We run cafés and service our own equipment, and we want a waiter figure that carries drinks from the counter to the tables.
Our workshop does metalwork, plastics forming and electronics. It can't laminate glass fibre, and it assembles by hand.

1. A humanoid waiter robot that follows a floor track and offers a tray. We need 20 a year.
2. It carries 3 kg of cups and glasses on a flat tray area of at least 300 × 200 mm, 650 to 820 mm above the floor.
3. At a table it moves the tray at least 150 mm toward the guest within 3 s, keeps it level, and holds it if power fails.
4. It follows the 30 mm magnetic tape laid in our lanes and reads the 125 kHz cards that mark stops. It travels at 0.25 m/s or more and crosses 6 mm door strips.
5. Travelling with the tray drawn in, it is at most 1650 mm high, 550 mm wide and 750 mm long. It weighs at most 35 kg without load.
6. It runs on 24 V, to suit our chargers, draws up to 60 W under way, and works 4 hours on a charge. Batteries are changed without dismantling anything above the waist.
7. Guests and children stand close by. It must slow and stop for a person ahead, have a stop button within reach of staff behind it, and have no arm joint that can trap a finger.
8. A guest may lean on the tray. That must not break the arms.
9. Switched off, it can be wheeled away by hand.
10. It turns its head at least 40° to either side, speaks greetings, and glows red from inside the body.
11. It works indoors on level floors, where drinks get spilled.

The designer's answer:

**What the café asks of the machine**

1. **Load cases.** Two arms share 3 kg, about 15 N each. With the tray drawn in, its middle lies 356 mm ahead of the elbow: 15 × 0.356 = 5.3 N m. Forearm and tray bring this to about 7.1 N m. With the tray offered, the load lies 473 mm ahead of the shoulder: 7 N m, and some 10 N m with the arm's own weight. The other hard case is a tall, light figure that people bump into.

**Staying upright on a small base**

2. **Four wheels, unsprung.** Two 120 mm drive wheels stand 220 mm apart, 99 mm behind the bell's axis. Two castors stand 120 mm apart at the front. A single front castor never rocks, but with the centre of mass an estimated 17 mm behind the axis, the sideways tipping edge would lie only 61 mm from it. With two castors it is 89 mm. A sideways push at the shoulder then lifts a wheel at 294 N × 89 / 1188 = 22 N instead of 15 N. A push to the rear does so at 294 × 82 / 1188 = 20 N either way.

3. **Lead batteries, low down.** Two 12 V, 12 Ah blocks weigh 7.5 kg and sit about 173 mm above the floor. Lithium cells would save some 5 kg, but would raise the centre of mass from about 500 to 565 mm and cut that 22 N to 18 N. The mass limit leaves room for lead.

4. **Skids.** Eight acetal skids on a 188 mm radius hang 8 mm above the floor. They clear a 6 mm strip and catch a lean early.

**Driving without pitching**

5. **Wheel drives.** A gear motor with encoder is 131 mm long and only 142 mm lies between the two carriers, so two can't stand end to end. One lies ahead of the axle and one behind, each driving through 20 and 44 teeth. At 45 rpm the speed is π × 0.12 × 45 / 60 = 0.28 m/s. Limited current gives 2.7 N m per wheel, or 90 N in all. Ramping 33 kg at 0.5 m/s² takes 17 N.

6. **Braking.** With a full tray the centre of mass lies 109 mm behind the castors' contact and some 520 mm up, so the robot pitches at 9.81 × 109 / 520 = 2.1 m/s². A relay puts each motor on a 22 Ω resistor. The 2 × 15 W taken at full speed would brake 33 kg at 30 / 0.28 / 33 = 3.2 m/s²; only the rotors' inertia can bring that down to the estimated 1.8. It must be measured with a full tray, and the resistance raised if the robot pitches. A second relay opens that circuit after switch-off, so the motors stop braking.

**Offering a tray**

7. **Two driven joints per arm.** A parallel rod beside the arm would keep the tray level with one drive, but the gap beside it closes on fingers. Instead the shoulder swings 30° forward while the elbow turns back by as much. The tray advances 380 × (sin 12° + sin 18°) = 196 mm.

8. **Shoulder.** A self-locking worm motor of 3.5 N m drives 17 against 66 teeth, which gives 13 N m against 10. The shaft runs in two 6001 bearings. At its keyseat, 10 N m makes about 33 MPa of shear in 12 mm stainless steel. I chose cold-drawn grade 316, which is hardly magnetic, as the angle sensor's magnet sits in the shaft's end.

9. **Elbow.** The same motor at the elbow would need 33 + 15 = 48 mm, the forearm's whole width there. It therefore sits near the shoulder and drives a 6.35 mm pitch chain, 9 to 30 teeth: 11.2 N m against 7.1.

10. **A clutch for leaning guests.** Four spring stacks press two greased bronze linings with 3500 N. At a mean radius of 24.3 mm and friction of 0.10 to 0.15, the clutch slips between 17 and 26 N m. It is set to 20.

11. **Arm structure.** A 6 mm aluminium plate carries the arm in its own plane but is soft sideways. A 40 × 15 × 2 tube bolted beyond the chain has 7260 mm⁴ in that direction, against 720 for the plate before its slots.

12. **Elbow crook.** A round nose fills it over the whole range, with 0.8 mm of play.

13. **Loose tray.** It rests on two bearers, and a pin in each keeps it in place. Lifted just over 3 mm, it slides out forward.

**A spine inside a glowing body**

14. **Mast.** A 40 × 40 × 2 tube joins decks, waist and shoulders. With the tray offered, the two shoulders put 20 N m on it, which gives 20 000 / 3668 = 5.5 MPa; a leaning guest's 2 × 35 N m makes it 19, of the 170 that 6063-T6 stands. A load-bearing shell would have to stay on during service.

15. **Shells.** Opal PETG, formed from 4 mm to a 2.5 mm wall, lets the red lights through. Front and rear halves meet at the widest line, so each pulls off its plug.

16. **Head.** A 1 N m servo turns a 0.6 kg head through 45° each way. Two bearings carry the head, and a sliding coupling keeps side load off the servo.

**Sensing, power and leads**

17. **Sensors.** Two ultrasonic rangefinders look 15° upward through the bell. A safety edge runs round the front. Track sensor and card reader sit on the bottom deck.

18. **Leads.** One harness climbs the mast. Each arm's leads cross the shoulder in a loop. The elbow sensor sits on the upper arm's side, so nothing crosses the elbow.

**How twenty a year are made**

- Decks, carriers, brackets and yoke: sheet or flat bar, cut and bent, with no dedicated press tools. Inside bend radius equals thickness.
- Axles, housings, hubs: turned. Gears: hobbed from C45.
- Shells and tray: vacuum-formed, then routed.
- Arm covers, head, waist band, bezels: sintered PA12, as their curves and screw bosses would each need a mould.
- Shoulder rings: translucent resin. Spines and skids: acetal.
- Apron and scarf: cloth. Circuit boards: assembled in the workshop.
- Bought: motors, servo, bearings, chain, wheels, castors, batteries, sensors, switches, speaker and lights.

**Order of assembly and service**

1. Build the wheel units; fit them, the skids and the floor sensors to the bottom deck.
2. Add middle deck with castors, then mast, top deck, boards, batteries and charging pod.
3. Wire the base and close the plinth.
4. Fit waist, shoulders and neck, then lay the trunk leads.
5. Build each forearm, set its clutch, add the chain and bolt on the arm.
6. Wire the arms; fit and wire the head.
7. Close the shells, dress the figure and lay on the tray.

For the rear battery, remove the rear skirt half and unscrew the pod. For the front one, lift off the tray, take off the apron and remove both skirt halves, the rear one first, because the bumper's plug is reached through the open side seam. With its clamp off, the battery then slides out under the top deck.

**Check against the brief**

- Volume and workshop: met; no glass fibre to laminate and no injection moulds. The printed parts must be ordered.
- 3 kg: met by the drives with the load centred, 11.2 against 7.1 and 13 against 10 N m. Heaped along one side, 150 mm off the middle, it puts 30 × 357 / 414 = 26 N on one arm, and 26 × 0.473 + 3 = 15 N m on its shoulder. That is missed: the shoulder motors must be rated for 3.5 × 15 / 13 = 4 N m, within their present current limit. A load heaped at the front edge is to be tested.
- Tray: met, 360 × 210 mm flat, its floor 735 mm high and some 10 mm higher when offered.
- Offer: met, 196 mm within 2.5 s. The worms hold it without power; levelness under way is to be tested.
- Tape and cards: to be tested on the lanes.
- Speed: met, 0.28 m/s. Door strips: the skids clear them by 2 mm. With a full tray, both castors meeting a square 6 mm edge carry 161 N and need 161 × 0.855 = 138 N from rest, more than the drive's 90 N. That is missed from standstill; crossing with a run-up is to be tested. Castor wheels of 125 mm lower this to 161 × 0.473 = 76 N, but at the 35 kg limit only to 76 × 38 / 33 = 88 N, so the start from rest is to be tested, with the castors and with the drive wheels at the edge. They also need more than the 120 mm of height under the middle deck, and more room to swing.
- Size: about 1500 high, 498 over the elbow caps and 633 long, which is within the limits; to be checked again with the new base, castors, arm motors and safety edges.
- Mass: 30 kg as modelled; the larger base, castors, arm motors and safety edges may add 5 kg at most, which is to be checked.
- 24 V: met by two 12 V blocks. Your chargers must be made for lead and stay below the 2 A charging fuse; their type and current are still to be asked. 60 W under way: to be measured.
- 4 hours: met at a shift average of 35 W, 140 of 288 Wh. A steady 60 W would take 240 Wh, but in 4 hours lead gives only some 80% of its rating, 230 Wh: missed. If the measured average comes near that, larger batteries are needed.
- Battery change: met; above the waist only the apron comes off. The front battery takes longer, as both skirt halves must be removed.
- Stopping for people: to be tested. The safety edge is 8 mm thick and a stop takes an estimated 50 mm, so the rangefinders must do the work. The tray has no edge switch. It needs one along its front, and both edges must give by more than a stop takes; the length limit leaves 117 mm for the tray's, squeezed thickness included. As a 35 kg robot with a full tray needs some 50 × 38 / 33 = 58 mm to stop, that fit must be checked.
- Stop button: met, in the small of the back at 912 mm.
- Finger traps: met at the elbow, and at the shoulder's ring, which leaves 1 mm beside the arm. Just below it the arm swings past the torso 14 mm away, which may catch a finger: the ring must reach down over that gap. The shoulders can also press the tray toward the apron, with 2 × 18.5 / 0.443 = 84 N. The tray is therefore only 258 mm deep and, drawn in, stays 25 mm from the apron, the usual finger gap; at 292 mm it would come within 8 mm.
- Leaning guest: missed; the stronger arm is to be tested. The elbow slips, but the shoulder has no clutch. With the tray offered, a slip at 26 N m, the upper end of the clutch's range, puts 26 × 473 / 356 = 35 N m on the shoulder, 2.7 times its rating. Both worm motors of each arm must hold 35 × 17 / 66 = 9 N m instead of 3.5, but push no harder and turn no slower than now; they will be heavier and may need a wider upper arm. The shoulder shaft then bears 33 × 35 / 10 = 116 MPa of shear, about all that annealed 316 stands, so it is turned from cold-drawn bar with a yield strength of at least 350 MPa, which stands 350 / √3 = 202 MPa. Leaning also tips the robot: with a full tray offered, some 324 × 73 / 340 = 70 N on the tray's middle lifts the drive wheels and sets it on its front skid.
- Wheeling by hand: the brake circuits open half a second after switch-off; the push that the geared motors then need is to be tested.
- Head: met, 45° each way. Voice and glow: provided, to be judged in the café.
- Spills: shells and waist plate shield the boards; to be tested.
- Known weakness: a steady push of some 30 N at the shoulder is estimated to topple it, even with the skids. A child can push that hard, so the slim figure must yield: wheels and skids have to move outward, within 550 × 750 mm. How far must be worked out for this push and for the lean on the tray, then tested.

The model that follows still has the old base, castors, arm motors, shoulder rings and safety edges. No robot should go among your guests until all of these are changed and tested.

design.py (build123d, millimetres) builds the pieces and their assembly, and ends with product, the parts list, where each made piece names the folder of its shop programs. Its other words: bodies: what moves as one, the first standing still; joins: how the copies of a body hold; joints: a tree, each at 0 in the pose drawn; loops: pins that close a linkage; couples: gears, screws, belts and cables; rolls: how it runs on the floor; order: each copy with the way it comes from, and how far; show: about six seconds of the product at work; along: threaded on before the wire is fixed; carries: the load of its use; yearly: how many are made in a year; spec: the ratings, loads, sizes and flows of such a product; drives: what moves each axis; tools: tool points with their payload; harnesses: wires and cables with their ends, holds and runs, cut to length. Part 1 of 5:

FILE: design.py
"""ADA, a humanoid waiter robot that follows a floor track. It faces -y; its left is +x."""
import math
from bisect import bisect
from contextlib import contextmanager
from functools import cache
from itertools import accumulate

from build123d import *


# ---------------------------------------------------------------- axes
SPINE_Y = 15  # mast, shoulder axis and neck axis stand this far behind the middle of the bell
SHOULDER_Z = 1188
UPPER_ARM = 380  # shoulder axis to elbow axis
ARM_LEAN = 12  # the upper arms lean back
FOREARM = 325  # elbow axis to the hand's end
FOREARM_DROOP = 8
ARM_X = 207  # plane of the forearm's spine and of the elbow chain

# ---------------------------------------------------------------- skins
# A row is (z, x0, x1, y0, y1, y of the widest line, fullness); fullness 2 is an ellipse.
SHELL_WALL, WALL_SCATTER = 2.5, 0.1  # a formed wall comes out up to so much thicker
COVER_WALL = 2
SEAM, SEAM_STRIP_W, SEAM_STRIP_T = 1, 8, 0.7
SKIRT_SEAM, FLANK_SEAM, TOP_SEAM = (122, 820), (888, 1116), (1251, 1277)  # from and to these heights an H strip joins front and rear shell
HEM_Z, BAND_Z0, BAND_Z1, TORSO_TOP = 96, 840, 868, 1280
BELL_R = 226
ARMHOLE_X, ARM_COVER_X = 141, 155
HEAD_Z = 1284


def centred(mid, *rows):
    """Rows of a skin that is symmetric about x = 0, from (z, half width, front, back, fullness)."""
    return tuple((z, -half, half, front, back, mid, n) for z, half, front, back, n in rows)


SKIRT = centred(0, *[(z, r, -r, r, 2) for z, r in ((60, BELL_R), (90, BELL_R), (118, BELL_R), (135, 220), (160, 204), (210, 172), (270, 138), (335, 112))],
                (400, 99, -96, 95, 2), (465, 97, -90, 88, 2), (550, 109, -90, 93, 2.1), (630, 131, -94, 104, 2.2), (700, 146, -99, 113, 2.3),
                (765, 152, -101, 117, 2.4), (815, 148, -99, 115, 2.4), (870, 140, -94, 110, 2.4))
BAND = centred(8, (812, 145, -97, 113, 2.4), (840, 143, -96, 112, 2.4), (868, 139, -93, 109, 2.4), (896, 137, -92, 107, 2.4))
TORSO = centred(SPINE_Y, (845, 142, -95, 111, 2.4), (890, 138, -93, 108, 2.4), (940, 130, -89, 101, 2.4), (995, 124, -87, 96.5, 2.4), (1045, 127, -91, 99, 2.5),
                (1095, 135, -94, 102.5, 2.7), (1125, 142, -92, 103.5, 2.8), (1155, 155, -85, 103, 2.8), (1190, 164, -73, 99, 2.7), (1222, 160, -60, 93, 2.6),
                (1246, 143, -51, 86, 2.4), (1261, 112, -45, 79, 2.2), (1272, 78, -41, 73, 2), (1280, 56, -39, 69, 2), (1288, 44, -36, 65, 2), (1300, 36, -31, 60, 2))
HEAD = centred(SPINE_Y, (1270, 51, -36, 66, 2), (1288, 51, -36, 66, 2), (1300, 51, -41, 66, 2), (1309, 53, -58, 67, 2), (1326, 59, -70, 72, 2),
               (1355, 68, -76, 87, 2), (1390, 73, -78, 106, 2.1), (1425, 75, -74, 116, 2.2), (1455, 72, -62, 113, 2.3), (1477, 61, -44, 99, 2.3),
               (1491, 38, -17, 72, 2.2), (1496, 8, 7, 30, 2))
APRON = centred(SPINE_Y, (360, 180, -116, 130, 2.8), (600, 174, -112, 128, 2.8), (740, 162, -108, 124, 2.6), (820, 155, -105, 121, 2.55), (890, 143, -98, 113, 2.45),
                (940, 134, -93, 105, 2.4), (995, 128, -91, 101, 2.4), (1045, 131, -95, 103, 2.5))
# about the shoulder axis, z up the arm
ARM_END = -328
ARM = ((-340, 177, 235, -37, 37, 0, 2.5), (-260, 170, 237, -39, 39, 0, 2.5), (-170, 161, 239, -43, 43, 0, 2.6), (-115, 158, 239, -46, 46, 0, 2.8),
       (-80, 156, 239, -49, 49, 0, 2.8), (-52, 144, 239, -52, 52, 0, 2.6), (-25, 120, 238, -58, 58, 0, 2.4), (5, 104, 235, -60, 60, 0, 2.3),
       (29, 102, 226, -52, 52, 0, 2.2), (46, 108, 208, -37, 37, 0, 2.1), (56, 122, 180, -18, 18, 0, 2), (60, 141, 153, -4, 4, 0, 2))
# about the elbow axis and the spine's plane, z toward the hand
ELBOW_R = 37
FORE = ((-37, -21, 21, -4, 4, 0, 4), (-34, -23, 23, -15, 15, 0, 4), (-26, -24, 24, -26, 26, 0, 4), (-14, -24, 24, -34, 34, 0, 4), (2, -24, 24, -37, 37, 0, 4),
        (38, -24, 24, -37, 37, 0, 3.4), (90, -31, 32, -37, 37, 0, 2.8), (150, -32, 35, -35, 35, 0, 2.7), (220, -28, 34, -30, 30, 0, 2.9),
        (280, -24, 33, -25, 25, 0, 3.6), (335, -22, 33, -22, 22, 0, 4.5))

# ---------------------------------------------------------------- threads
PITCH = {3: 0.5, 4: 0.7, 5: 0.8, 6: 1, 8: 1.25}
CLEAR = {3: 3.4, 4: 4.5, 5: 5.5, 6: 6.6, 8: 9}
PILOT, PILOT_CLEAR = 2.3, 3.2  # for 2.9 tapping screws
THIN_NUT_H = 1.5  # ISO 4035 M3

# ---------------------------------------------------------------- chassis
THICK, THIN, SKIN_T = 4, 3, 1.5  # aluminium sheets; each bends at a radius of its thickness
BOTTOM_Z, MIDDLE_Z, TOP_Z, WAIST_Z, YOKE_Z, NECK_PLATE_Z = 16, 120, 240, 850, 1068, 1247  # undersides
PLINTH_R, PLINTH_Z, PLINTH_H, PLINTH_SCREW_Z = 203, 15, 81, 35
HEM_SCREW_Z, HEM_BAND_T, HEM_PLAY = 104, 2, 0.35
TAB_ANGLES, TAB_W = (40, 140, 220, 320), 14
TRACK, WHEEL_D, WHEEL_W = 220, 120, 24
# it stands unsprung on two front castors and on the drive wheels, which lie as far back as the plinth allows; its weight falls behind
# the crossing of their diagonals, so both drive wheels grip on an uneven floor
AXLE_Y, CASTOR_X, CASTOR_Y = 99, 60, -140
CASTOR_H, CASTOR_WELL, CASTOR_SPACER_D, STEM_THREAD = 70, 102, 30, 18
# skids all round catch a lean before it passes the balance point; they clear a 6 mm door strip and the foot of a 1:12 ramp, and are ramped on every side
SKID_R, SKID_ANGLES, SKID_D, SKID_TIP, SKID_Z = 188, (20, 65, 90, 115, 160, 213, 270, 327), 24, 12, 8
SKID_H, SKID_WELL = BOTTOM_Z - SKID_Z, (8, 4)
SKID = [(SKID_TIP / 2, 0), (SKID_D / 2, (SKID_D - SKID_TIP) / 2), (SKID_D / 2, SKID_H)]
BASE_H, BASE_PILLARS = MIDDLE_Z - BOTTOM_Z - THICK, [(128, -100), (-128, -100), (0, -168)]
CARRIER_X, CARRIER_ENDS, CARRIER_FOOT, MOTOR_TILT = TRACK / 2 - 39, (-48, 80), (80, 31), 15
CARRIER_SCREW_IN, CARRIER_SCREW_Y, SINK_D = 15, 30, 9
PILLAR_X, PILLAR_Y, PILLAR_D = 96, 48, 12
PILLAR_L = TOP_Z - MIDDLE_Z - THICK
GROMMET_X, GROMMET_D = 97, 28
TRACK_SENSOR_AT, TRACK_SENSOR_PITCH = (0, -72), 150
READER_AT, READER_PITCH = (-100, -25), 58
RESISTOR, RESISTOR_PITCH, RESISTORS_AT = (70, 30, 12), 80, ((140, -15), (100, -15))  # the bottom deck is their heat sink
BATTERY = (151, 98, 95)
CLAMP_X, CLAMP_TAB, CLAMP_LIP = 29, 16, 24  # the clamps stay 9 from the terminals
PAD, PAD_SQUEEZE = (70, 20, 6), 2
TERMINAL_GUARD, FUSE_AT, FUSE_PITCH = (24, 200, 1), (84, SPINE_Y), 32
BAND_LUG_T = 5
MAST, MAST_WALL, MAST_PILOT = 40, 2, 3.3
MAST_Z = MIDDLE_Z + THICK
BATTERY_REACH = MAST / 2 + 0.5 + BATTERY[1]  # from the mast's axis
CLAMP_SCREW_Y = BATTERY_REACH + 12
BRACKET_T, BRACKET_BOLTS, BRACKET_SCREW_X, BRACKET_SCREW_Y = 5, (22, 42), 40, 11
BRACKET_LEVELS = ((MAST_Z, 1), (TOP_Z + THIN, 1), (WAIST_Z, -1), (YOKE_Z, -1))  # height of the foot, way of the leg
BOARD, CHEST_BOARD, BOARD_T, BOARD_EDGE, BOARD_HOLE = (120, 72), (130, 110), 1.6, 5, 3.2
BOARD_X, CHEST_BOARD_Z, PLATE_SCREWS = 72, 955, (-35, 35)
LIGHT_RING, LIGHT_RING_R, LIGHT_RING_GAP = (4, 8), 192, 30
BUMPER, BUMPER_ARC, BUMPER_Z, BUMPER_LEAD, BUMPER_HOLE, BUMPER_SOCKET_R = (8, 12), 176, 114.5, -4, 8, 221  # the outermost part of the bell
RING_GAP = 0.15  # degrees at each end of a half ring
# a half ring is (outer radius, thickness, height, holes as (diameter, angle, height))
PLINTH = (PLINTH_R, SKIN_T, PLINTH_H, [(CLEAR[4], a, PLINTH_SCREW_Z - PLINTH_Z) for a in TAB_ANGLES[:2]])
HEM_BAND = (BELL_R + HEM_PLAY + HEM_BAND_T, HEM_BAND_T, 25, [(CLEAR[4], a, HEM_SCREW_Z - HEM_Z) for a in TAB_ANGLES[:2]])
BUMPER_BAND = (*HEM_BAND[:3], [*HEM_BAND[3], (BUMPER_HOLE, 180 + BUMPER_LEAD, BUMPER_Z - HEM_Z)])

# ---------------------------------------------------------------- openings in the shells
WINDOW_X, WINDOW_Z, WINDOW, WINDOW_R = 78, 211, (36, 58), 6
RANGER_Y, RANGER_TILT, RANGER_EYE, RANGER_SCREW = -120, 15, 13, 8  # they look from level up to a table's edge
POD_W, POD_TOP, POD_Y, POD_FRONT, POD_FOOT, POD_FOOT_T, POD_PLAY = 110, 168, 238, 160, (63, 170), 6, 0.6
TOWER_W, TOWER_TOP, TOWER_Y, CONTACT_Z, CONTACT_PITCH = 52, 215, 210, (183, 202), 24
SWITCH_Z = 146
STOP_AT, STOP_BOSS, STOP_BACK = (35, 110, 912), 32, 90  # in the small of the back, beside the apron's bow
HATCH_Z, HATCH, HATCH_WINDOW, HATCH_SCREW_X = 1188, (92, 54), (56, 40), 37
CHEST_SCREW_Z, TORSO_PLAY = 1135, 2  # the torso stands on the waist band; its upper screws may lie this much higher or lower
BAND_SCREWS = ((SKIRT, BAND_Z0 - 10), (TORSO, BAND_Z1 + 10))

# ---------------------------------------------------------------- spur stage of wheels and shoulders
# z runs from the motor's face toward the gears, x from the output axis toward the motor
MODULE, BACKLASH = 1.5, 0.12
PINION_TEETH, WHEEL_TEETH, SHOULDER_PINION_TEETH, SHOULDER_TEETH = 20, 44, 17, 66
TEETH_Z, SET_SCREW_Z = (11.5, 19.5), 8
SHAFT_D, MOTOR_SHAFT_D, JOURNAL_D, BUSH_SEAT = 12, 8, 9.95, 12
# one reamed hole (H7) holds the bush at a worm motor's face and pilots the motor's boss (h8), so the two are true within 0.025
PLAIN_BUSH_L, PLAIN_BUSH_Z, BOSS_SINK, FLAT_Z = 4, 1.3, 13.6, 3.2  # that bush, the hole's lead-in, the start of the shaft's flat
HEAD_WELL = (8.5, 2.5)  # the elbow motor's screws lie sunk under the chain, and leave the centring to the pilot
D_BORE, D_FLAT, ROUND_BORE = MOTOR_SHAFT_D + 0.1, 3.05, MOTOR_SHAFT_D + 0.2  # for the worm motor's shaft, 7 across its flat
STEADY_SCREWS, SPACER_D, SHOULDER_SPACER, ELBOW_SPACER = (-23, 23), 10, 17, 11
BEARING_D, BEARING_W = 28, 8  # 6001
# each bearing is pressed by one ring only: the far one on its shaft (m5), the near one into the housing (M7); their other rings slide (f7, H7)
SHAFT_SEAT, HOUSING_SEAT, SHAFT_SLIDE, HOUSING_SLIDE = SHAFT_D + 0.01, BEARING_D - 0.01, SHAFT_D - 0.03, BEARING_D + 0.01
HOUSING_L, HOUSING_D, HOUSING_PCD, SPIGOT_D = 50, 36, 42, 34
GEAR_END, WHEEL_SEAT = 24, TRACK / 2 - WHEEL_W / 2 - CARRIER_X
AXLE_END = WHEEL_SEAT + WHEEL_W
CASE_R, CASE_ROOF, CASE_EAR = (35.5, 21), 23, 3  # inside of the wheel's gear case, round gear and pinion
KEY, KEY_L, KEY_SEAT, KEY_WAY = 4, 16, 3.5, 7.8  # DIN 6885; floor of the seat and roof of the way, from the axis
KEY_Z = (14, WHEEL_SEAT + WHEEL_W / 2)
GROOVE_D, GROOVE_W = 11.5, 1.1  # DIN 471
YOKE_X, YOKE_W, YOKE_TOP, NECK_SCREW_Z, NECK_SCREWS = 76, 60, 1240, 1231, (-18, 18)
ARM_PLATE_X, ARM_PLATE_T, SQUARE, SQUARE_PLAY, SHAFT_THREAD = 196, 6, 12, 0.04, 13
GEAR_HOLE = 22
MAGNET_D, MAGNET_H = 6, 3
WORM_HOLES = [(x, y) for x in (-13, 35) for y in (-15, 15)]
# a turned outline is its start, then (diameter, end) of each step
HOUSING = (-HOUSING_L, (HOUSING_D, -8), (52, 0), (SPIGOT_D - 0.15, THICK))
HOUSING_BORE = (-HOUSING_L, (HOUSING_SLIDE, BEARING_W - HOUSING_L), (24, THICK - BEARING_W), (HOUSING_SEAT, THICK))
AXLE = (-HOUSING_L - 3, (16, -HOUSING_L), (SHAFT_SEAT, BEARING_W - HOUSING_L), (SHAFT_SLIDE, AXLE_END + 3.5))
SQUARE_Z = YOKE_X - ARM_PLATE_X
SHOULDER_SHAFT = (SQUARE_Z - ARM_PLATE_T + 0.5, (16, SQUARE_Z), (20, -HOUSING_L - 2), (16, -HOUSING_L), (SHAFT_SEAT, BEARING_W - HOUSING_L), (SHAFT_SLIDE, GEAR_END + 3.5))
PINION = (4.5, (20, TEETH_Z[0]), (MODULE * (PINION_TEETH + 2), TEETH_Z[1]))
SHOULDER_PINION = (PLAIN_BUSH_Z, (JOURNAL_D, 5.5), (16, TEETH_Z[0]), (MODULE * (SHOULDER_PINION_TEETH + 2), TEETH_Z[1]), (JOURNAL_D, 27))
WHEEL_GEAR, SHOULDER_GEAR = ((THICK, (18, 5), (24, TEETH_Z[0]), (MODULE * (n + 2), TEETH_Z[1]), (24, end)) for n, end in ((WHEEL_TEETH, WHEEL_SEAT), (SHOULDER_TEETH, GEAR_END)))

# ---------------------------------------------------------------- elbow
CHAIN_PITCH, CHAIN_LINKS, ROLLER_SEAT, TOOTH_W = 6.35, 126, 1.75, 2.8  # ISO 04C
MOTOR_SPROCKET_TEETH, ELBOW_SPROCKET_TEETH = 9, 30
SPINE_T, CHEEK_X, CHEEK_T, CHEEK_R, CHEEK_TOP, CAP_H, CAP_ROUND = 10, 25, 6, 34, 51.5, 11, 9
# two dowels set both cheeks on one axis; the jack screws stand on them, so the chain's pull passes through metal only
DOWEL_D, DOWEL_L, DOWEL_Y, DOWEL_Z = 5, 60, 8.5, 46.5
DOWEL_HOLE, DOWEL_SLOT = DOWEL_D + 0.1, DOWEL_D + 0.6  # the elbow block sits on the front dowel by a hole, and is clocked on the rear one by a slot
CHEEK_SCREWS, CAP_SCREW_Y, SENSOR_PITCH = ((DOWEL_Z, -14), (DOWEL_Z, 14)), 26, 30
LINK_W, LINK_PCD, SPINE_BOLTS, FOREARM_SCREWS = 32, 36, (72, 107), (135, 285)
# a closed tube beyond the chain, bolted to the arm plate at shoulder and elbow, takes the twist and the sideways bending
ARM_TUBE, TUBE_WALL, TUBE_ENDS, TUBE_PORT, TUBE_BUSH_HOLE = (40, 15), 2, (10, 306), 9, 19
TUBE_SCREWS = [(x, y) for x in (18, 280, 299) for y in (-13, 13)]
MOTOR_SPROCKET = (-9, (JOURNAL_D, -4.8), (11, -TOOTH_W / 2), (20.6, TOOTH_W / 2), (11, 4.8 + TUBE_WALL), (JOURNAL_D, 12 + TUBE_WALL))
# a greased slip clutch, which the chain's oil cannot weaken: four stacks of disc springs press bronze linings on the sprocket with 3500 N,
# 17 to 26 N m at a friction of 0.10 to 0.15; the screws are set until it gives at 20, and locked. A full tray asks 7.1
CLUTCH_D, CLUTCH_BORE, LINING_T, LINING_WEAR = 53, 44, 1, 0.6
DISC_PAIRS, DISC_T, STACK_H = 5, 0.6, 6.9  # 8 high when free
ELBOW_SPROCKET = (LINING_T - SPINE_T / 2, (CLUTCH_D, -TOOTH_W / 2), (63.6, TOOTH_W / 2), (CLUTCH_D, SPINE_T / 2 - LINING_T))
ELBOW_HUB = (-30, (JOURNAL_D, -23.7), (18, -SPINE_T / 2), (CLUTCH_BORE - 0.1, SPINE_T / 2 - LINING_WEAR), (18, 23.7), (JOURNAL_D, 30))
TONGUE_T, TONGUE_SCREWS, ARM_PLATE_END = 13, (292, 314), 324  # below the shoulder axis
GUARD_R, CHAIN_WAY = (34.5, 39.5), (22, 33)
# the block's nose fills the crook over the whole range: spine and covers run round it and inside it, too close for a finger
ELBOW_RANGE, ELBOW_BEND = (-80, 10), 90 + FOREARM_DROOP - ARM_LEAN
NOSE_R, NOSE_X, NOSE_ANGLE, NOSE_PLAY, DRUM_R = 62, 19.3, 133, 0.8, ELBOW_R + 0.5  # its angle runs from up the arm toward the front
JACK_Z, JACK_HOLE, JACK_DEPTH, CHAIN_TAKE_UP = DOWEL_Z + DOWEL_D / 2, 3.1, 9, (-0.25, 1.75)  # nuts on two screws in the arm plate's end push the elbow away, to set the chain
ARM_SCREWS = ((ARM_PLATE_X + ARM_PLATE_T / 2, 27), (190, -274))
PRINT_TILT = Rot(30, 0, 0)  # the arm covers lie aslant in the powder bed
RING_D, RING_CABLE_R, RING_SCREW_Z = 122, 40, HOUSING_L - 8

# ---------------------------------------------------------------- neck and head
NECK_FLOOR, NECK_BEARING_Z, SERVO_Z = NECK_PLATE_Z + THIN, 1292, 1338
# an Oldham coupling: the heads of the horn's screws lie in one groove of its disc, the post's tang in the other
HORN, HORN_PCD = (12, (9, 15), (20, 17.2)), 14  # the standard disc horn for a 25-tooth spline, measured from the servo's ears
COUPLING_D, COUPLING_H, COUPLING_GROOVE, TANG = 20, 8, (5.55, 3), (5.5, 2.8)
COUPLING_Z = SERVO_Z - HORN[-1][1] - 0.2 - COUPLING_H
NECK_POST = (NECK_FLOOR, (24, 1266), (16, NECK_BEARING_Z), (SHAFT_SLIDE, COUPLING_Z + TANG[1]))  # the bearings slide on by hand, under a circlip
POST_SCREWS = (-7, 7)
COLLAR_SCREWS = [(x, y) for x in (-30, 30) for y in (-20, 20)]
STOP_PIN = (NECK_FLOOR, (10, NECK_BEARING_Z - 2), (5, NECK_BEARING_Z + 6))
NECK_RANGE, STOP_PIN_R, STOP_PIN_ANGLE, NECK_CABLE_Y, NECK_CABLE_HOLE = 45, 24, 63, 25, 22
SERVO_HOLES = [(x, y) for x in (-34.85, 14.65) for y in (-5, 5)]
UPRIGHT = (28, 12)  # of the head frame
FACE_SCREWS, FACE_Y, SKULL_SCREWS = (1375, 1400), -20, ((-35, 1440), (35, 1440), (-24, 1385))
BRIDGE_X, BRIDGE_FRONT, BRIDGE_BACK = 40, -42, 68
SENSOR_X = YOKE_X - SHOULDER_SHAFT[-1][1] - 1  # an angle sensor reads through its flange's face, 1 from the magnet
EYE_Z, EYE_ANGLE, EYE = 1388, -52, (24, 18)
SCARF_FRAME, SCARF_FOLD = Pos(0, SPINE_Y, 1384) * Rot(-26, 0, 0), 40

# ---------------------------------------------------------------- tray and clothes
# drawn in, the tray stays 25 from the apron, so that it traps no finger
TRAY, TRAY_Y, TRAY_Z, TRAY_T, TRAY_DEPTH, TRAY_R = (436, 258), -262, 745, 3, 10, 18
TRAY_RIM = (26, 12)
TRAY_SCREWS = (-135, -212)
# the tray lies loose on two bearers and on a pin in each; lifted off the pins, it slides out forward
BEARER, BEARER_X, BEARER_Y, TRAY_SLEEVE = (20, 260, 6), 203, -254, 5.5
TRAY_PIN, TRAY_HOLE, TRAY_NOTCH = (205, TRAY_Y), 6, (200, -234)
APRON_HEM, WAISTBAND_Z, APRON_WAIST, BIB_TOP, APRON_EDGE, BIB_EDGE = 392, 900, 982, 1152, 5, -50
STRAP_FRAME, NECK_STRAP_W = Pos(108, 0, 1140) * Rot(0, -12, 0), 26
TIE_Z, NAPE_Z, BOW_ANGLE = (948, 980), (1264, 1277), 102


# ---------------------------------------------------------------- sockets of the boards: JST family, place, turn, nets
RAILS, STOP_LINES = ["VM", "GND", "AUX"], ["COIL_LOW", "VSENSE", "COIL"]
SOCKETS = {
    "Power board": {
        "J1": ("VH", (-38, -28), 0, ["BAT", "GND"]),
        "J2": ("VH", (36, -28), 0, ["FUSED", "+24V", "CHARGE", "GND"]),
        "J3": ("XH", (16, -28), 0, ["AUX", "STOP"]),
        "J4": ("PH", (-4, -28), 0, ["COIL", "STOP"]),
        "J5": ("VH", (-37, 28), 0, [*RAILS, *STOP_LINES]),
        "J6": ("VH", (6, 28), 0, RAILS)},
    "Drive board": {
        "J1": ("VH", (37, 28), 0, [*RAILS, *STOP_LINES]),
        **{ref: ("XH", (x, -29), 180, [m + "_MOTOR", m + "_B", "GND", "+3V3", m + "_E1", m + "_E2"]) for ref, m, x in (("J2", "LW", 6), ("J3", "RW", 28))},
        "J4": ("PH", (-14, -29), 0, ["+12V", "GND", "TRACK_RX", "TRACK_TX"]),
        "J5": ("PH", (-28, -29), 0, ["+5V", "GND", "CARD_TX"]),
        **{ref: ("PH", (54, y), 90, ["+3V3", m + "_TRIG", m + "_ECHO", "GND"]) for ref, m, y in (("J6", "L", 8), ("J7", "R", -10))},
        "J8": ("XH", (-43, -29), 0, ["+12V", "LAMP"]),
        "J9": ("PH", (-40, 29), 0, ["UP", "DOWN", "GND"]),
        "J10": ("XH", (44.4, -29), 180, ["LW_BRAKE", "LW_B", "RW_BRAKE", "RW_B"])},
    "Chest board": {
        "J1": ("VH", (-10, -47), 0, RAILS),
        "J2": ("PH", (12, -47), 0, ["UP", "DOWN", "GND"]),
        **{ref: ("XH", place, 180, [m + "_A", m + "_B", "GND", "+3V3", m + "_ANGLE"])
           for ref, m, place in (("J3", "LS", (-42, 46)), ("J4", "RS", (42, 46)), ("J5", "LE", (-52, 14)), ("J6", "RE", (52, 14)))},
        "J7": ("PH", (0, 48), 0, ["SERVO", "GND", "NECK", "+5V", "GND", "CAMERA_RX", "CAMERA_TX"]),
        "J8": ("PH", (20, 48), 0, ["SPEAKER_A", "SPEAKER_B"]),
        "J9": ("PH", (-21, 48), 0, ["+12V", "LAMP", "+12V", "LAMP"])},
}

# ---------------------------------------------------------------- catalogue sizes of bought units
PLANET_D = 42  # gearbox diameter
PLANET_MOTOR = 41.8  # motor diameter
PLANET_GEAR = 50  # gearbox length, longer with each stage
PLANET_CAN = 67  # motor length behind it
PLANET_ENC = 14  # encoder's length behind the motor, without its plug; 0 without one
PLANET_SHAFT = 8  # shaft diameter
PLANET_FLAT = 7  # shaft thickness at the flat
PLANET_CUT = 16  # length of the flat
PLANET_E = 22  # shaft length from the front face
PLANET_BOSS = 25  # centring boss diameter
PLANET_BH = 2.5  # centring boss height
PLANET_PCD = 32  # bolt circle
PLANET_N = 4  # tapped holes
PLANET_MS = 4  # thread of the holes
PLANET_DEEP = 8  # depth of the holes

WORM_BOX_L = 58  # gearbox length
WORM_BOX_W = 40  # gearbox width
WORM_BOX_H = 33  # gearbox height
WORM_END = 18  # from the shaft to the gearbox's far end
WORM_MOTOR = 31.5  # motor diameter
WORM_MOTOR_L = 52  # motor length
WORM_SHAFT = 8  # output shaft's diameter
WORM_OUT = 15  # shaft beyond the mounting face
WORM_FLAT = 7  # shaft across its flat
WORM_FLAT_L = 12  # length of the flat
WORM_FLOOR = 1.5  # the case is closed behind the output shaft
WORM_BOSS = 13  # diameter of the bush round the shaft
WORM_BOSS_H = 1  # height of that bush
WORM_HX = 48  # fixing holes, along the gearbox
WORM_HY = 30  # fixing holes, across
WORM_SCREW = 4  # fixing thread, metric coarse
WORM_DEEP = 6  # depth of the thread

SERVO_CL = 40.4  # case length
SERVO_W = 20  # case width
SERVO_EARS = 54.5  # length over the ears
SERVO_ET = 2.5  # ear thickness
SERVO_HX = 49.5  # pitch of the ear holes along the case
SERVO_HY = 10  # pitch of the ear holes across the case; 0 if one hole an ear
SERVO_HOLE = 4.4  # ear hole
SERVO_UP = 10  # case top above the ears' underside
SERVO_DOWN = 26.7  # case bottom below the ears' underside
SERVO_AX = 10.1  # output's axis from the nearer end of the case
SERVO_BOSS = 13  # collar round the output, diameter
SERVO_BH = 1.6  # collar's height
SERVO_GEAR = 10  # second round cover beside the collar, diameter
SERVO_SPLINE = 5.9  # output spline's outer diameter
SERVO_TEETH = 25  # spline teeth
SERVO_SH = 3.8  # spline's height above the collar
SERVO_SCREW = 3  # horn screw's thread
SERVO_WIRE = 1.3  # width of one wire in the flat lead

CASTOR_D = 50  # wheel diameter
CASTOR_W = 18  # tread width
CASTOR_OFF = 22  # axle's distance from the swivel axis
CASTOR_HEAD = 36  # swivel head diameter
CASTOR_CUP = 4  # height of the head's fixed cup
CASTOR_T = 2  # sheet thickness of the fork
CASTOR_KING = 12  # diameter of the king pin
CASTOR_STEM = 8  # stem diameter, 0 for a bolt hole
CASTOR_STEML = 15  # stem length above the head, 0 for a bolt hole
CASTOR_PITCH = 1.25  # thread pitch, 0 for a plain stem or a bolt hole
CASTOR_HOLE = 0  # bolt hole through the head, 0 for a stem
CASTOR_HUB = 22  # room between the fork's legs, the hub's length
CASTOR_AXLE = 6  # axle diameter
CASTOR_BRAKE = 0  # 1 with a brake pedal, 0 without
CASTOR_REACH = 47.0  # farthest reach behind the swivel axis: the wheel or the pedal

ROCKER_HOLE = 20  # hole in the panel
ROCKER_BEZEL = 23  # bezel's diameter
ROCKER_LIP = 2  # bezel's height above the panel
ROCKER_PANEL_MIN = 0.8  # thinnest panel
ROCKER_PANEL_MAX = 2.5  # thickest panel
ROCKER_DEPTH = 14  # body behind the panel's front, without terminals
ROCKER_BALL = 16.6  # rocker's diameter
ROCKER_TIP = 10  # rocker's tilt to either side
ROCKER_TABS = [(0, -3.5), (0, 3.5)]  # terminals' places
ROCKER_TAB = 4.8  # terminals' width
ROCKER_TAB_T = 0.8  # terminals' thickness
ROCKER_TAB_L = 8  # terminals' length

ESTOP_D = 16  # threaded body in the hole
ESTOP_COLLAR = 20  # collar diameter
ESTOP_COLLAR_H = 5  # collar height
ESTOP_HEAD = 30  # mushroom head diameter
ESTOP_HEAD_H = 14  # head height
ESTOP_RISE = 27  # head's top above the panel, without a key
ESTOP_TRAVEL = 4  # travel to the latch
ESTOP_KEY_D = 0  # lock barrel in the head, 0 for twist release
ESTOP_PANEL = 2  # panel thickness that it is drawn for
ESTOP_MAX_PANEL = 3.5  # thickest panel
ESTOP_NUT = 20  # fixing ring diameter
ESTOP_NUT_H = 4  # fixing ring height
ESTOP_DEEP = 28  # depth behind the panel's front, without solder tabs
ESTOP_BLOCK_W = 8.8  # width of one contact block
ESTOP_BLOCK_L = 17.8  # length of the contact blocks
ESTOP_BLOCKS = 2  # contact blocks side by side
ESTOP_SCREW = 0  # head of a terminal screw, turned from behind (0: solder tabs)
ESTOP_TERM_W = 2.8  # solder tab's width (0: screw terminals)
ESTOP_TERM_T = 0.5  # solder tab's thickness
ESTOP_TERM_L = 6  # solder tab's length

SPEAKER_W = 52  # frame's width, both ways
SPEAKER_DEEP = 32  # depth behind the flange
SPEAKER_CUT = 48  # cut-out
SPEAKER_PITCH = 42  # between the screw holes, both ways
SPEAKER_HOLE = 3.4  # screw hole
SPEAKER_TRAY = 18  # basket depth
SPEAKER_MAG = 40  # magnet diameter
SPEAKER_MAG_T = 8  # magnet thickness
SPEAKER_MAG_ID = 20  # magnet's hole
SPEAKER_PLATE = 3  # thickness of each steel plate at the magnet

STANDOFF_M = 3  # both threads, major diameter
STANDOFF_PITCH = 0.5  # thread pitch
STANDOFF_L = 10  # length of the hexagon, the height that it gives
STANDOFF_STUD = 6  # stud length
STANDOFF_AF = 5.5  # width across flats
STANDOFF_DEPTH = 6  # female thread depth

CIRCLIP_T = 1  # ring thickness
CIRCLIP_LUG = 3.3  # height of the lugs, across the ring
CIRCLIP_B = 1.8  # ring's width opposite the gap
CIRCLIP_HOLE = 1.7  # plier holes
CIRCLIP_WIDE = 3.4  # width of a lug, along the ring
CIRCLIP_GROOVE = 11.5  # groove diameter
CIRCLIP_GAP = 3.3  # gap between the lugs, fitted
# ---------------------------------------------------------------- modelling aids
MIN_Z = (Align.CENTER, Align.CENTER, Align.MIN)
CUT, KEEP = Mode.SUBTRACT, Mode.INTERSECT
X, Y, Z = Vector(1, 0, 0), Vector(0, 1, 0), Vector(0, 0, 1)
FAR = 2000


@cache
def stations(rows):
    """How far along the skin each row lies, from 0 to 1, and the rate at which its sizes change there."""
    steps = [math.hypot(b[0] - a[0], max(abs(v - u) for u, v in zip(a[1:5], b[1:5]))) for a, b in zip(rows, rows[1:])]
    steps = [h / sum(steps) for h in steps]
    rates = [[(v - u) / h for u, v in zip(a, b)] for a, b, h in zip(rows, rows[1:], steps)]
    inner = [[(p * k + q * h) / (h + k) if p * q else 0 for p, q in zip(a, b)] for a, b, h, k in zip(rates, rates[1:], steps, steps[1:])]
    return [0, *accumulate(steps)], [rates[0], *inner, rates[-1]]


def row_at(rows, s):
    run, slopes = stations(rows)
    k = min(max(bisect(run, s) - 1, 0), len(rows) - 2)
    h = run[k + 1] - run[k]
    t = (s - run[k]) / h
    return [(1 + 2 * t) * (1 - t) ** 2 * a + t * (1 - t) ** 2 * h * p + t * t * (3 - 2 * t) * b + t * t * (t - 1) * h * q
            for a, b, p, q in zip(rows[k], rows[k + 1], slopes[k], slopes[k + 1])]


def skin_point(rows, s, angle):
    z, x0, x1, y0, y1, mid, n = row_at(rows, s)
    c, d = math.cos(math.radians(angle)), math.sin(math.radians(angle))
    r = (abs(c) ** n + abs(d) ** n) ** (-1 / n)
    return Vector((x0 + x1) / 2 + (x1 - x0) / 2 * r * c, mid + (y1 - mid if d > 0 else mid - y0) * r * d, z)


def skin_normal(rows, s, angle):
    around = skin_point(rows, s, angle + 0.5) - skin_point(rows, s, angle - 0.5)
    return around.cross(skin_point(rows, s + 0.002, angle) - skin_point(rows, s - 0.002, angle)).normalized()


def station_at(rows, z):
    low, high = 0, 1
    for _ in range(30):
        s = (low + high) / 2
        low, high = (s, high) if row_at(rows, s)[0] < z else (low, s)
    return s


def on_skin(rows, z, angle):
    """The tangent plane at that height and angle round the skin: x level, y up the skin, z outward."""
    s = station_at(rows, z)
    normal = skin_normal(rows, s, angle)
    return Plane(skin_point(rows, s, angle), Z.cross(normal), normal)


def skin_rings(rows, inset, sections=48, around=32):
    """Rings of points on the skin, moved inward by inset."""
    for i in range(sections + 1):
        s, points = i / sections, []
        for k in range(around):
            angle = 360 * k / around
            step = skin_normal(rows, s, angle) * inset
            points.append(skin_point(rows, s, angle) - step)
        if i in (0, sections):
            level = sum(p.Z for p in points) / around
            points = [Vector(p.X, p.Y, level) for p in points]
        yield points


@cache
def body(rows, inset=0.0):
    """The smooth solid through the rows."""
    return Solid.make_loft([Wire([Edge.make_spline(ring, periodic=True, parameters=list(range(len(ring) + 1)))]) for ring in skin_rings(rows, inset)])


def block(x0, x1, y0, y1, z0, z1):
    return Solid.make_box(abs(x1 - x0), abs(y1 - y0), abs(z1 - z0), Plane((min(x0, x1), min(y0, y1), min(z0, z1))))


def rod(start, way, d, length):
    return Solid.make_cylinder(d / 2, length, Plane(start, z_dir=way))


def layer(rows, outer, inner, within):
    """What lies between two insets of a skin, inside a trimming solid."""
    with BuildPart() as skin:
        add(body(rows, outer))
        add(within, mode=KEEP)
        add(body(rows, inner), mode=CUT)
    return skin.part


def at(point, z_dir=Z, x_dir=None):
    return Plane(origin=point, x_dir=x_dir, z_dir=z_dir).location


def polar(r, angle):
    return Vector(r * math.cos(math.radians(angle)), r * math.sin(math.radians(angle)), 0)


def four(x, y, about=0):
    return [(i * x, about + k * y) for i in (1, -1) for k in (1, -1)]


def discs(d, points):
    return [Pos(*p) * Face(Wire.make_circle(d / 2)) for p in points]


def tapped(start, way, d, depth):
    """A blind tapped hole: the thread, and three pitches of its drill below."""
    return rod(start, way, d, depth) + rod(start, way, d - PITCH[d], depth + 3 * PITCH[d])


def outline(steps, edge=0.4, bore=False):
    """(radius, z) along a turned outline, with a lead-in on each outer corner that has room for one."""
    z, points, way = steps[0], [], -1 if bore else 1
    sizes = [-way * FAR, *(d for d, _ in steps[1:]), -way * FAR]
    for k, (d, end) in enumerate(steps[1:], 1):
        first, last = (edge if way * (d - sizes[k + i]) > 4 * edge and end - z > 2 * edge else 0 for i in (-1, 1))
        points += [(d / 2 - way * first, z), (d / 2, z + first), (d / 2, end - last), (d / 2 - way * last, end)]
        z = end
    return list(dict.fromkeys(points))


def spun(points):
    """The solid between an outline of (radius, z) and the z axis."""
    corners = list(dict.fromkeys([(0, points[0][1]), *points, (0, points[-1][1])]))
    return Solid.revolve(Face(Wire.make_polygon([(r, 0, z) for r, z in corners])), 360, Axis.Z)


def turned(steps, edge=0.4, bore=False):
    return spun(outline(steps, edge, bore))


def flange(root, out, way, width, t, height):
    """A right-angle bend and its leg. It starts at root on the sheet's outer face, runs on along out and turns toward way, up to height."""
    plane = Plane(root, out, Vector(out).cross(Vector(way)))
    with BuildPart(mode=Mode.PRIVATE) as leg:
        with BuildSketch(plane):
            with Locations((0, 2 * t)):
                Circle(2 * t)
                Circle(t, mode=CUT)
                Rectangle(2 * t, 2 * t, align=(Align.MIN, Align.MAX), mode=KEEP)
            with Locations((t, 2 * t)):
                Rectangle(t, height - 2 * t, align=(Align.MIN, Align.MIN))
        extrude(amount=width / 2, both=True)
    return leg.part


def gear_face(teeth):
    """Involute teeth of 20 degrees, one of them on +x."""
    pitch = MODULE * teeth / 2
    base, root, tip = pitch * math.cos(math.radians(20)), pitch - 1.25 * MODULE, pitch + MODULE
    involute = lambda r: math.tan(a := math.acos(min(base / r, 1))) - a
    half = lambda r: math.degrees((math.pi * MODULE / 2 - BACKLASH) / (2 * pitch) + involute(pitch) - involute(r))
    foot, step, edges = max(base, root), 360 / teeth, []
    for k in range(teeth):
        a = k * step
        for side in (-1, 1):
            edges.append(Edge.make_three_point_arc(*(polar(r, a + side * half(r)) for r in (foot, pitch, tip))))
            if foot > root:
                edges.append(Edge.make_line(polar(root, a + side * half(foot)), polar(foot, a + side * half(foot))))
        edges.append(Edge.make_line(polar(tip, a - half(tip)), polar(tip, a + half(tip))))
        edges.append(Edge.make_line(polar(root, a + half(foot)), polar(root, a + step - half(foot))))
    return Face(Wire.combine(edges)[0])


def pitch_radius(teeth):
    return CHAIN_PITCH / 2 / math.sin(math.pi / teeth)


def tooth_gap(teeth, tip_d):
    """The gap on +x: where its flank, which opens at 25 degrees, ends and starts, and the centre of its roller seat."""
    centre, opening = X * pitch_radius(teeth), 180 / teeth + 25
    seat, along = centre + polar(ROLLER_SEAT, 90 + opening), polar(1, opening)
    return seat + along * (math.sqrt(seat.dot(along) ** 2 + (tip_d / 2) ** 2 - seat.length ** 2) - seat.dot(along)), seat, centre


def sprocket_face(teeth, tip_d):
    (tip, seat, centre), step = tooth_gap(teeth, tip_d), 360 / teeth
    other = lambda p: Vector(p.X, -p.Y)
    gap = [Edge.make_line(other(tip), other(seat)), Edge.make_three_point_arc(other(seat), centre - X * ROLLER_SEAT, seat), Edge.make_line(seat, tip),
           Edge.make_line(tip, other(tip).rotate(Axis.Z, step))]
    return Face(Wire([e.rotate(Axis.Z, k * step) for k in range(teeth) for e in gap]))


def chain_layout():
    """Centre distance at which the chain is taut, slope of its runs, and pitches in one run."""
    n1, n2, centres = MOTOR_SPROCKET_TEETH, ELBOW_SPROCKET_TEETH, UPPER_ARM
    for _ in range(6):
        slope = math.asin((pitch_radius(n2) - pitch_radius(n1)) / centres)
        run = (CHAIN_LINKS - (n1 + n2) / 2 - (n2 - n1) * slope / math.pi) / 2
        centres = run * CHAIN_PITCH / math.cos(slope)
    return centres, math.degrees(slope), run


CHAIN_CENTRES, CHAIN_SLOPE, CHAIN_RUN = chain_layout()
ELBOW_MOTOR = UPPER_ARM - CHAIN_CENTRES  # below the shoulder axis
CHAIN_PHASE = (CHAIN_RUN + (180 + ARM_LEAN - FOREARM_DROOP + CHAIN_SLOPE) * ELBOW_SPROCKET_TEETH / 360) % 1
WHEEL_CENTRES, SHOULDER_CENTRES = MODULE * (PINION_TEETH + WHEEL_TEETH) / 2, MODULE * (SHOULDER_PINION_TEETH + SHOULDER_TEETH) / 2
HOUSING_SCREWS = [tuple(polar(HOUSING_PCD / 2, 45 + 90 * k))[:2] for k in range(4)]
PLANET_SCREWS = [tuple(polar(PLANET_PCD / 2, 45 + 90 * k))[:2] for k in range(4)]
LINK_BOLTS = [tuple(polar(LINK_PCD / 2, 45 + 90 * k))[:2] for k in range(4)]
ELBOW_STEADY_SCREWS = [(ELBOW_MOTOR + x, 0) for x in STEADY_SCREWS]
BRACKET_SCREWS = four(BRACKET_SCREW_X, BRACKET_SCREW_Y, SPINE_Y)
CARRIER_SCREWS = four(CARRIER_X - CARRIER_SCREW_IN, CARRIER_SCREW_Y, AXLE_Y)
CASE_SCREWS = [tuple(polar(CASE_R[0] + 6.5, 180 - MOTOR_TILT))[:2], (WHEEL_CENTRES + CASE_R[1] + 6.5, 0)]
CASTORS = [(s * CASTOR_X, CASTOR_Y) for s in (1, -1)]
SKIDS = [tuple(polar(SKID_R, a))[:2] for a in SKID_ANGLES]
RANGERS = [at((s * WINDOW_X, RANGER_Y, WINDOW_Z), -Y, X) * Rot(-RANGER_TILT, 0, 0) for s in (1, -1)]
ARM_FRAME = Pos(0, SPINE_Y, SHOULDER_Z) * Rot(ARM_LEAN, 0, 0)
FORE_FRAME = ARM_FRAME * Pos(0, 0, -UPPER_ARM) * Rot(ELBOW_BEND, 0, 0)
EYE_PLANE = on_skin(HEAD, EYE_Z, EYE_ANGLE)
BAND_SPOTS = [[on_skin(rows, z, a) for a in TAB_ANGLES] for rows, z in BAND_SCREWS]
CHEST_SPOT = on_skin(TORSO, CHEST_SCREW_Z, -90)
BOW_SPOT = on_skin(TORSO, sum(TIE_Z) / 2, BOW_ANGLE)
BUMPER_SPOT = Plane(polar(BELL_R, BUMPER_LEAD) + Z * BUMPER_Z, z_dir=polar(1, BUMPER_LEAD))
HATCH_Y = round(on_skin(TORSO, HATCH_Z, 90).origin.Y) + 2  # seat of its screws


def board_holes(size):
    return four(size[0] / 2 - BOARD_EDGE, size[1] / 2 - BOARD_EDGE)


def mirrored(part):
    with BuildPart() as other:
        add(part)
        mirror(about=Plane.YZ, mode=Mode.REPLACE)
    return other.part


def rebuilt(part, frame):
    """The piece in the coordinates of the frame in which it is made."""
    with BuildPart() as piece:
        add(part.transform_shape(Matrix(frame.inverse().wrapped.Transformation())))
    return piece.part


# ---------------------------------------------------------------- chassis
def make_bottom_deck():
    rim = PLINTH_R - SKIN_T - 0.15 - 2 * THICK
    with BuildPart() as deck:
        with BuildSketch():
            Circle(rim - 2)
            for a in TAB_ANGLES:
                Rectangle(rim, TAB_W, rotation=a, align=(Align.MIN, Align.CENTER))
            add(discs(SKID_D, SKIDS))
            add(discs(4, SKIDS), mode=CUT)
            for x, y in CASTORS:
                SlotCenterPoint((1.5 * x, 1.5 * y), (x, y), CASTOR_WELL, mode=CUT)
            with Locations((TRACK / 2, AXLE_Y + 50), (-TRACK / 2, AXLE_Y + 50)):
                RectangleRounded(WHEEL_W + 8, 200, 6, mode=CUT)
            with Locations(READER_AT):
                RectangleRounded(42, 30, 5, mode=CUT)
                SlotCenterPoint((2, -50), (2, -10), 4, mode=CUT)  # breaks the eddy current round the reader's coil
            add(discs(3, [(x, y + s * RESISTOR_PITCH / 2) for x, y in RESISTORS_AT for s in (1, -1)]), mode=CUT)
            add(discs(CLEAR[5], BASE_PILLARS) + discs(CLEAR[4], CARRIER_SCREWS), mode=CUT)
            add(discs(3, [(x + s * pitch / 2, y) for (x, y), pitch in ((TRACK_SENSOR_AT, TRACK_SENSOR_PITCH), (READER_AT, READER_PITCH)) for s in (1, -1)]), mode=CUT)
        extrude(amount=THICK)
        for a in TAB_ANGLES:
            add(flange(polar(rim, a), polar(1, a), Z, TAB_W, THICK, PLINTH_SCREW_Z - BOTTOM_Z + 8))
            add(rod(polar(rim, a) + Z * (PLINTH_SCREW_Z - BOTTOM_Z), polar(1, a), 4, 10), mode=CUT)
    return deck.part


def make_middle_deck():
    rim = BELL_R - SHELL_WALL - 0.4 - 2 * THICK
    with BuildPart() as deck:
        with BuildSketch():
            Circle(rim - 2)
            for a in TAB_ANGLES:
                Rectangle(rim, TAB_W, rotation=a, align=(Align.MIN, Align.CENTER))
            with Locations((TRACK / 2, AXLE_Y), (-TRACK / 2, AXLE_Y)):
                RectangleRounded(WHEEL_W + 8, 50, 6, mode=CUT)
            add(discs(GROMMET_D, [(GROMMET_X, 0), (-GROMMET_X, 0)]), mode=CUT)
            add(discs(CLEAR[8], CASTORS) + discs(CLEAR[5], BASE_PILLARS + four(PILLAR_X, PILLAR_Y) + BRACKET_SCREWS), mode=CUT)
            add(discs(4, four(CLAMP_X, CLAMP_SCREW_Y, SPINE_Y) + [(s * POD_FOOT[0], POD_FOOT[1]) for s in (1, -1)]), mode=CUT)
        extrude(amount=THICK)
        with Locations(*[(x, y, THICK) for x, y in CARRIER_SCREWS]):  # flush under the battery tray
            CounterSinkHole(CLEAR[4] / 2, SINK_D / 2, counter_sink_angle=90)
        for a in TAB_ANGLES:
            add(flange(polar(rim, a) + Z * THICK, polar(1, a), -Z, TAB_W, THICK, MAST_Z - HEM_SCREW_Z + 7))
            add(rod(polar(rim, a) + Z * (HEM_SCREW_Z - MIDDLE_Z), polar(1, a), 4, 10), mode=CUT)
    return deck.part


def make_top_deck():
    with BuildPart() as deck:
        with BuildSketch():
            Circle(126)
            Rectangle(2 * BOARD_X + BOARD[1] + 8, 220, mode=KEEP)
            with Locations((0, SPINE_Y)):
                RectangleRounded(MAST + 1, MAST + 1, 1.5, mode=CUT)
            add(discs(CLEAR[5], four(PILLAR_X, PILLAR_Y) + BRACKET_SCREWS), mode=CUT)
            add(discs(3, [(s * BOARD_X + y, x) for s in (1, -1) for x, y in board_holes(BOARD)]), mode=CUT)
            add(discs(3, [(FUSE_AT[0], FUSE_AT[1] + s * FUSE_PITCH / 2) for s in (1, -1)]), mode=CUT)
        extrude(amount=THIN)
    return deck.part


def half_ring(radius, t, height, holes):
    with BuildPart() as ring:
        with BuildSketch(Plane.XZ.rotated((0, 0, RING_GAP))):
            with Locations((radius, 0)):
                Rectangle(t, height, align=(Align.MAX, Align.MIN))
        revolve(axis=Axis.Z, revolution_arc=180 - 2 * RING_GAP)
        add([rod(Z * z, polar(1, a), d, FAR) for d, a, z in holes], mode=CUT)
    return ring.part


def make_plinth_half():
    return half_ring(*PLINTH)


def make_hem_band():
    return half_ring(*HEM_BAND)


def make_bumper_band():
    return half_ring(*BUMPER_BAND)

@cache
def make_wheel_carrier():
    """A channel that stands between bottom and middle deck. The axle is its z axis."""
    low, high = (z - WHEEL_D / 2 for z in (BOTTOM_Z + 3 * THICK, MIDDLE_Z - 2 * THICK))
    tilted = lambda d, points: discs(d, [Vector(p).rotate(Axis.Z, MOTOR_TILT) for p in points])
    with BuildPart() as carrier:
        with BuildSketch():
            with Locations((CARRIER_ENDS[0], low)):
                RectangleRounded(CARRIER_ENDS[1] - CARRIER_ENDS[0], high - low, 6, align=(Align.MIN, Align.MIN))
            Circle(SPIGOT_D / 2, mode=CUT)
            add(tilted(25.2, [(WHEEL_CENTRES, 0)]) + tilted(3, CASE_SCREWS), mode=CUT)
            add(tilted(CLEAR[4], HOUSING_SCREWS + [(WHEEL_CENTRES + x, y) for x, y in PLANET_SCREWS]), mode=CUT)
        extrude(amount=THICK)
        for y, s in ((high, 1), (low, -1)):
            add(flange((0, y, THICK), s * Y, -Z, CARRIER_FOOT[0], THICK, CARRIER_FOOT[1]))
        add([rod((s * CARRIER_SCREW_Y, -BASE_H, -CARRIER_SCREW_IN), Y, 4, 2 * BASE_H) for s in (1, -1)], mode=CUT)
    return carrier.part


def make_gear_case():
    """Keeps the grease in the wheel's gears, and the floor's dirt out."""
    def round_gears(grown):
        large, small = (r + grown for r in CASE_R)
        lean = math.degrees(math.acos((large - small) / WHEEL_CENTRES))
        tangents = [polar(large, lean), polar(large, -lean), X * WHEEL_CENTRES + polar(small, -lean), X * WHEEL_CENTRES + polar(small, lean)]
        return [*discs(2 * large, [(0, 0)]), *discs(2 * small, [(WHEEL_CENTRES, 0)]), Face(Wire.make_polygon(tangents))]

    carrier = Rot(0, 0, -MOTOR_TILT) * make_wheel_carrier()
    with BuildPart() as case:
        with BuildSketch(Plane.XY.offset(1)):
            add(round_gears(COVER_WALL))
        extrude(amount=CASE_ROOF + COVER_WALL - 1)
        with BuildSketch(Plane.XY.offset(THICK)):
            for x, y in CASE_SCREWS:
                SlotCenterPoint((0.9 * x, 0.9 * y), (x, y), 9)
            add(discs(CLEAR[3], CASE_SCREWS), mode=CUT)
        extrude(amount=CASE_EAR)
        with BuildSketch():
            add(round_gears(0))
        extrude(amount=CASE_ROOF, mode=CUT)
        Hole(WHEEL_GEAR[-1][0] / 2 + 0.4)  # a gap seal round the gear's hub
        add(carrier, mode=CUT)
    return case.part


def tapped_pillar(length):
    with BuildPart() as pillar:
        Cylinder(PILLAR_D / 2, length, align=MIN_Z)
        add([tapped((0, 0, 0), Z, 5, 12), tapped((0, 0, length), -Z, 5, 12)], mode=CUT)
    return pillar.part


def make_deck_pillar():
    return tapped_pillar(PILLAR_L)


def make_base_pillar():
    return tapped_pillar(BASE_H)


def make_terminal_guard():
    """Insulates the top deck above the batteries' tabs, all along the way on which they slide in."""
    with BuildPart() as guard:
        with BuildSketch():
            RectangleRounded(*TERMINAL_GUARD[:2], 3)
        extrude(amount=TERMINAL_GUARD[2])
    return guard.part


def make_castor_spacer():
    with BuildPart() as spacer:
        Cylinder(CASTOR_SPACER_D / 2, MIDDLE_Z - CASTOR_H, align=MIN_Z)
        add([tapped((0, 0, 0), Z, 8, STEM_THREAD), tapped((0, 0, MIDDLE_Z - CASTOR_H), -Z, 8, 15)], mode=CUT)
    return spacer.part


def make_skid():
    with BuildPart() as skid:
        add(spun(SKID))
        Hole(CLEAR[4] / 2)
        add(rod((0, 0, 0), Z, *SKID_WELL), mode=CUT)
    return skid.part


def make_battery_tray():
    half = BATTERY[0] / 2 + 0.5 - SKIN_T
    with BuildPart() as tray:
        with BuildSketch():
            Rectangle(2 * half, 2 * BATTERY_REACH)
            with GridLocations(2 * CLAMP_X, 0, 2, 1):
                RectangleRounded(CLAMP_TAB, 2 * CLAMP_SCREW_Y + 16, 4)
            RectangleRounded(106, MAST + 4, 2, mode=CUT)
            add(discs(CLEAR[4], four(CLAMP_X, CLAMP_SCREW_Y)), mode=CUT)
        extrude(amount=SKIN_T)
        for s in (1, -1):
            add(flange((s * half, 0, 0), s * X, Z, 2 * BATTERY_REACH, SKIN_T, 11))
    return tray.part


CLAMP_BEND, CLAMP_H = BATTERY_REACH + 0.25 - SKIN_T, BATTERY[2] + PAD[2] - PAD_SQUEEZE


def make_battery_clamp():
    """Comes off outward, so that its battery is changed under the top deck."""
    t, wide = SKIN_T, 2 * CLAMP_X + CLAMP_TAB
    with BuildPart() as clamp:
        add(block(-wide / 2, wide / 2, CLAMP_BEND - CLAMP_LIP, CLAMP_BEND, 0, t))
        add(flange((0, CLAMP_BEND, t), Y, -Z, wide, t, CLAMP_H - t))
        add(flange((0, CLAMP_BEND + t, 2 * t - CLAMP_H), -Z, Y, wide, t, 20))
        add([rod((s * CLAMP_X, CLAMP_SCREW_Y, -CLAMP_H), Z, CLEAR[4], t) for s in (1, -1)], mode=CUT)
    return clamp.part


def make_mast():
    with BuildPart() as mast:
        with BuildSketch():
            Rectangle(MAST, MAST)
            Rectangle(MAST - 2 * MAST_WALL, MAST - 2 * MAST_WALL, mode=CUT)
        extrude(amount=YOKE_Z - MAST_Z)
        add([rod((-MAST, 0, z + way * h - MAST_Z), X, CLEAR[6], 2 * MAST) for z, way in BRACKET_LEVELS for h in BRACKET_BOLTS], mode=CUT)
        add([rod((0, 0, CHEST_BOARD_Z + h - MAST_Z), Y, MAST_PILOT, MAST) for h in PLATE_SCREWS], mode=CUT)
    return mast.part


def make_mast_bracket():
    with BuildPart() as bracket:
        with BuildSketch() as foot:
            with Locations((MAST / 2 + 2 * BRACKET_T, 0)):
                Rectangle(20, MAST, align=(Align.MIN, Align.CENTER))
            fillet(foot.vertices().group_by(Axis.X)[-1], 4)
            add(discs(5, [(BRACKET_SCREW_X, s * BRACKET_SCREW_Y) for s in (1, -1)]), mode=CUT)
        extrude(amount=BRACKET_T)
        add(flange((MAST / 2 + 2 * BRACKET_T, 0, 0), -X, Z, MAST, BRACKET_T, BRACKET_BOLTS[1] + 10))
        add([rod((0, 0, h), X, CLEAR[6], MAST) for h in BRACKET_BOLTS], mode=CUT)
    return bracket.part


BAND_LUGS = four(92, 52, 8)


def make_waist_plate():
    with BuildPart() as plate:
        with BuildSketch():
            with Locations((0, 8)):
                RectangleRounded(236, 164, 76)
            with Locations((0, SPINE_Y)):
                RectangleRounded(MAST + 1, MAST + 1, 1.5, mode=CUT)
            add(discs(GROMMET_D, [(0, SPINE_Y + MAST)]), mode=CUT)
            add(discs(CLEAR[5], BRACKET_SCREWS) + discs(4, BAND_LUGS), mode=CUT)
        extrude(amount=THICK)
    return plate.part


def make_board_plate():
    with BuildPart() as plate:
        with BuildSketch():
            RectangleRounded(CHEST_BOARD[0] + 4, CHEST_BOARD[1] + 4, 6)
            with GridLocations(72, 0, 2, 1):
                RectangleRounded(36, 80, 8, mode=CUT)
            add(discs(CLEAR[4], [(0, y) for y in PLATE_SCREWS]) + discs(3, board_holes(CHEST_BOARD)), mode=CUT)
        extrude(amount=THIN)
    return plate.part


def bare_board(size):
    with BuildPart() as board:
        with BuildSketch():
            Rectangle(*size)
            add(discs(BOARD_HOLE, board_holes(size)), mode=CUT)
        extrude(amount=BOARD_T)
    return board.part


def make_power_board():
    return bare_board(BOARD)


def make_drive_board():
    return bare_board(BOARD)


def make_chest_board():
    return bare_board(CHEST_BOARD)


# ---------------------------------------------------------------- spur stages
def make_bearing_housing():
    with BuildPart() as housing:
        add(turned(HOUSING))
        add(turned(HOUSING_BORE, bore=True), mode=CUT)
        with Locations(*HOUSING_SCREWS):
            Hole(2)
    return housing.part


def circlip_groove(z):
    return rod((0, 0, z), Z, SHAFT_D + 2, GROOVE_W) - rod((0, 0, z), Z, GROOVE_D, GROOVE_W)


def key_shape(z, height):
    with BuildPart(mode=Mode.PRIVATE) as key:
        with BuildSketch(Plane((KEY_SEAT, 0, z), Z, X)):
            SlotOverall(KEY_L, KEY)
        extrude(amount=height)
    return key.part


def make_wheel_axle():
    with BuildPart() as axle:
        add(turned(AXLE))
        add([circlip_groove(AXLE_END), *(key_shape(z, KEY) for z in KEY_Z)], mode=CUT)
    return axle.part


def make_shoulder_shaft():
    with BuildPart() as shaft:
        add(turned(SHOULDER_SHAFT))
        with BuildSketch(Plane.XY.offset(SQUARE_Z)):
            Circle(SQUARE)
            Rectangle(SQUARE - SQUARE_PLAY, SQUARE - SQUARE_PLAY, mode=CUT)
        extrude(amount=-ARM_PLATE_T, mode=CUT)
        add([circlip_groove(GEAR_END), key_shape(KEY_Z[0], KEY), tapped((0, 0, SHOULDER_SHAFT[0]), Z, 6, SHAFT_THREAD)], mode=CUT)
        add(rod((0, 0, SHOULDER_SHAFT[-1][1]), -Z, MAGNET_D + 0.1, MAGNET_H), mode=CUT)
    return shaft.part


def toothed(blank, face, z, bore=0):
    with BuildPart(mode=Mode.PRIVATE) as wheel:
        add(turned(blank))
        with BuildSketch(Plane.XY.offset(z[0])):
            Circle(60)
            add(face, mode=CUT)
        extrude(amount=z[1] - z[0], mode=CUT)
        if bore:
            add(turned((blank[0], (bore, blank[-1][1])), bore=True), mode=CUT)
    return wheel.part


def make_pinion():
    with BuildPart() as pinion:
        add(toothed(PINION, gear_face(PINION_TEETH), TEETH_Z, MOTOR_SHAFT_D))
        add(rod((0, 0, SET_SCREW_Z), X, 4, 12), mode=CUT)
    return pinion.part
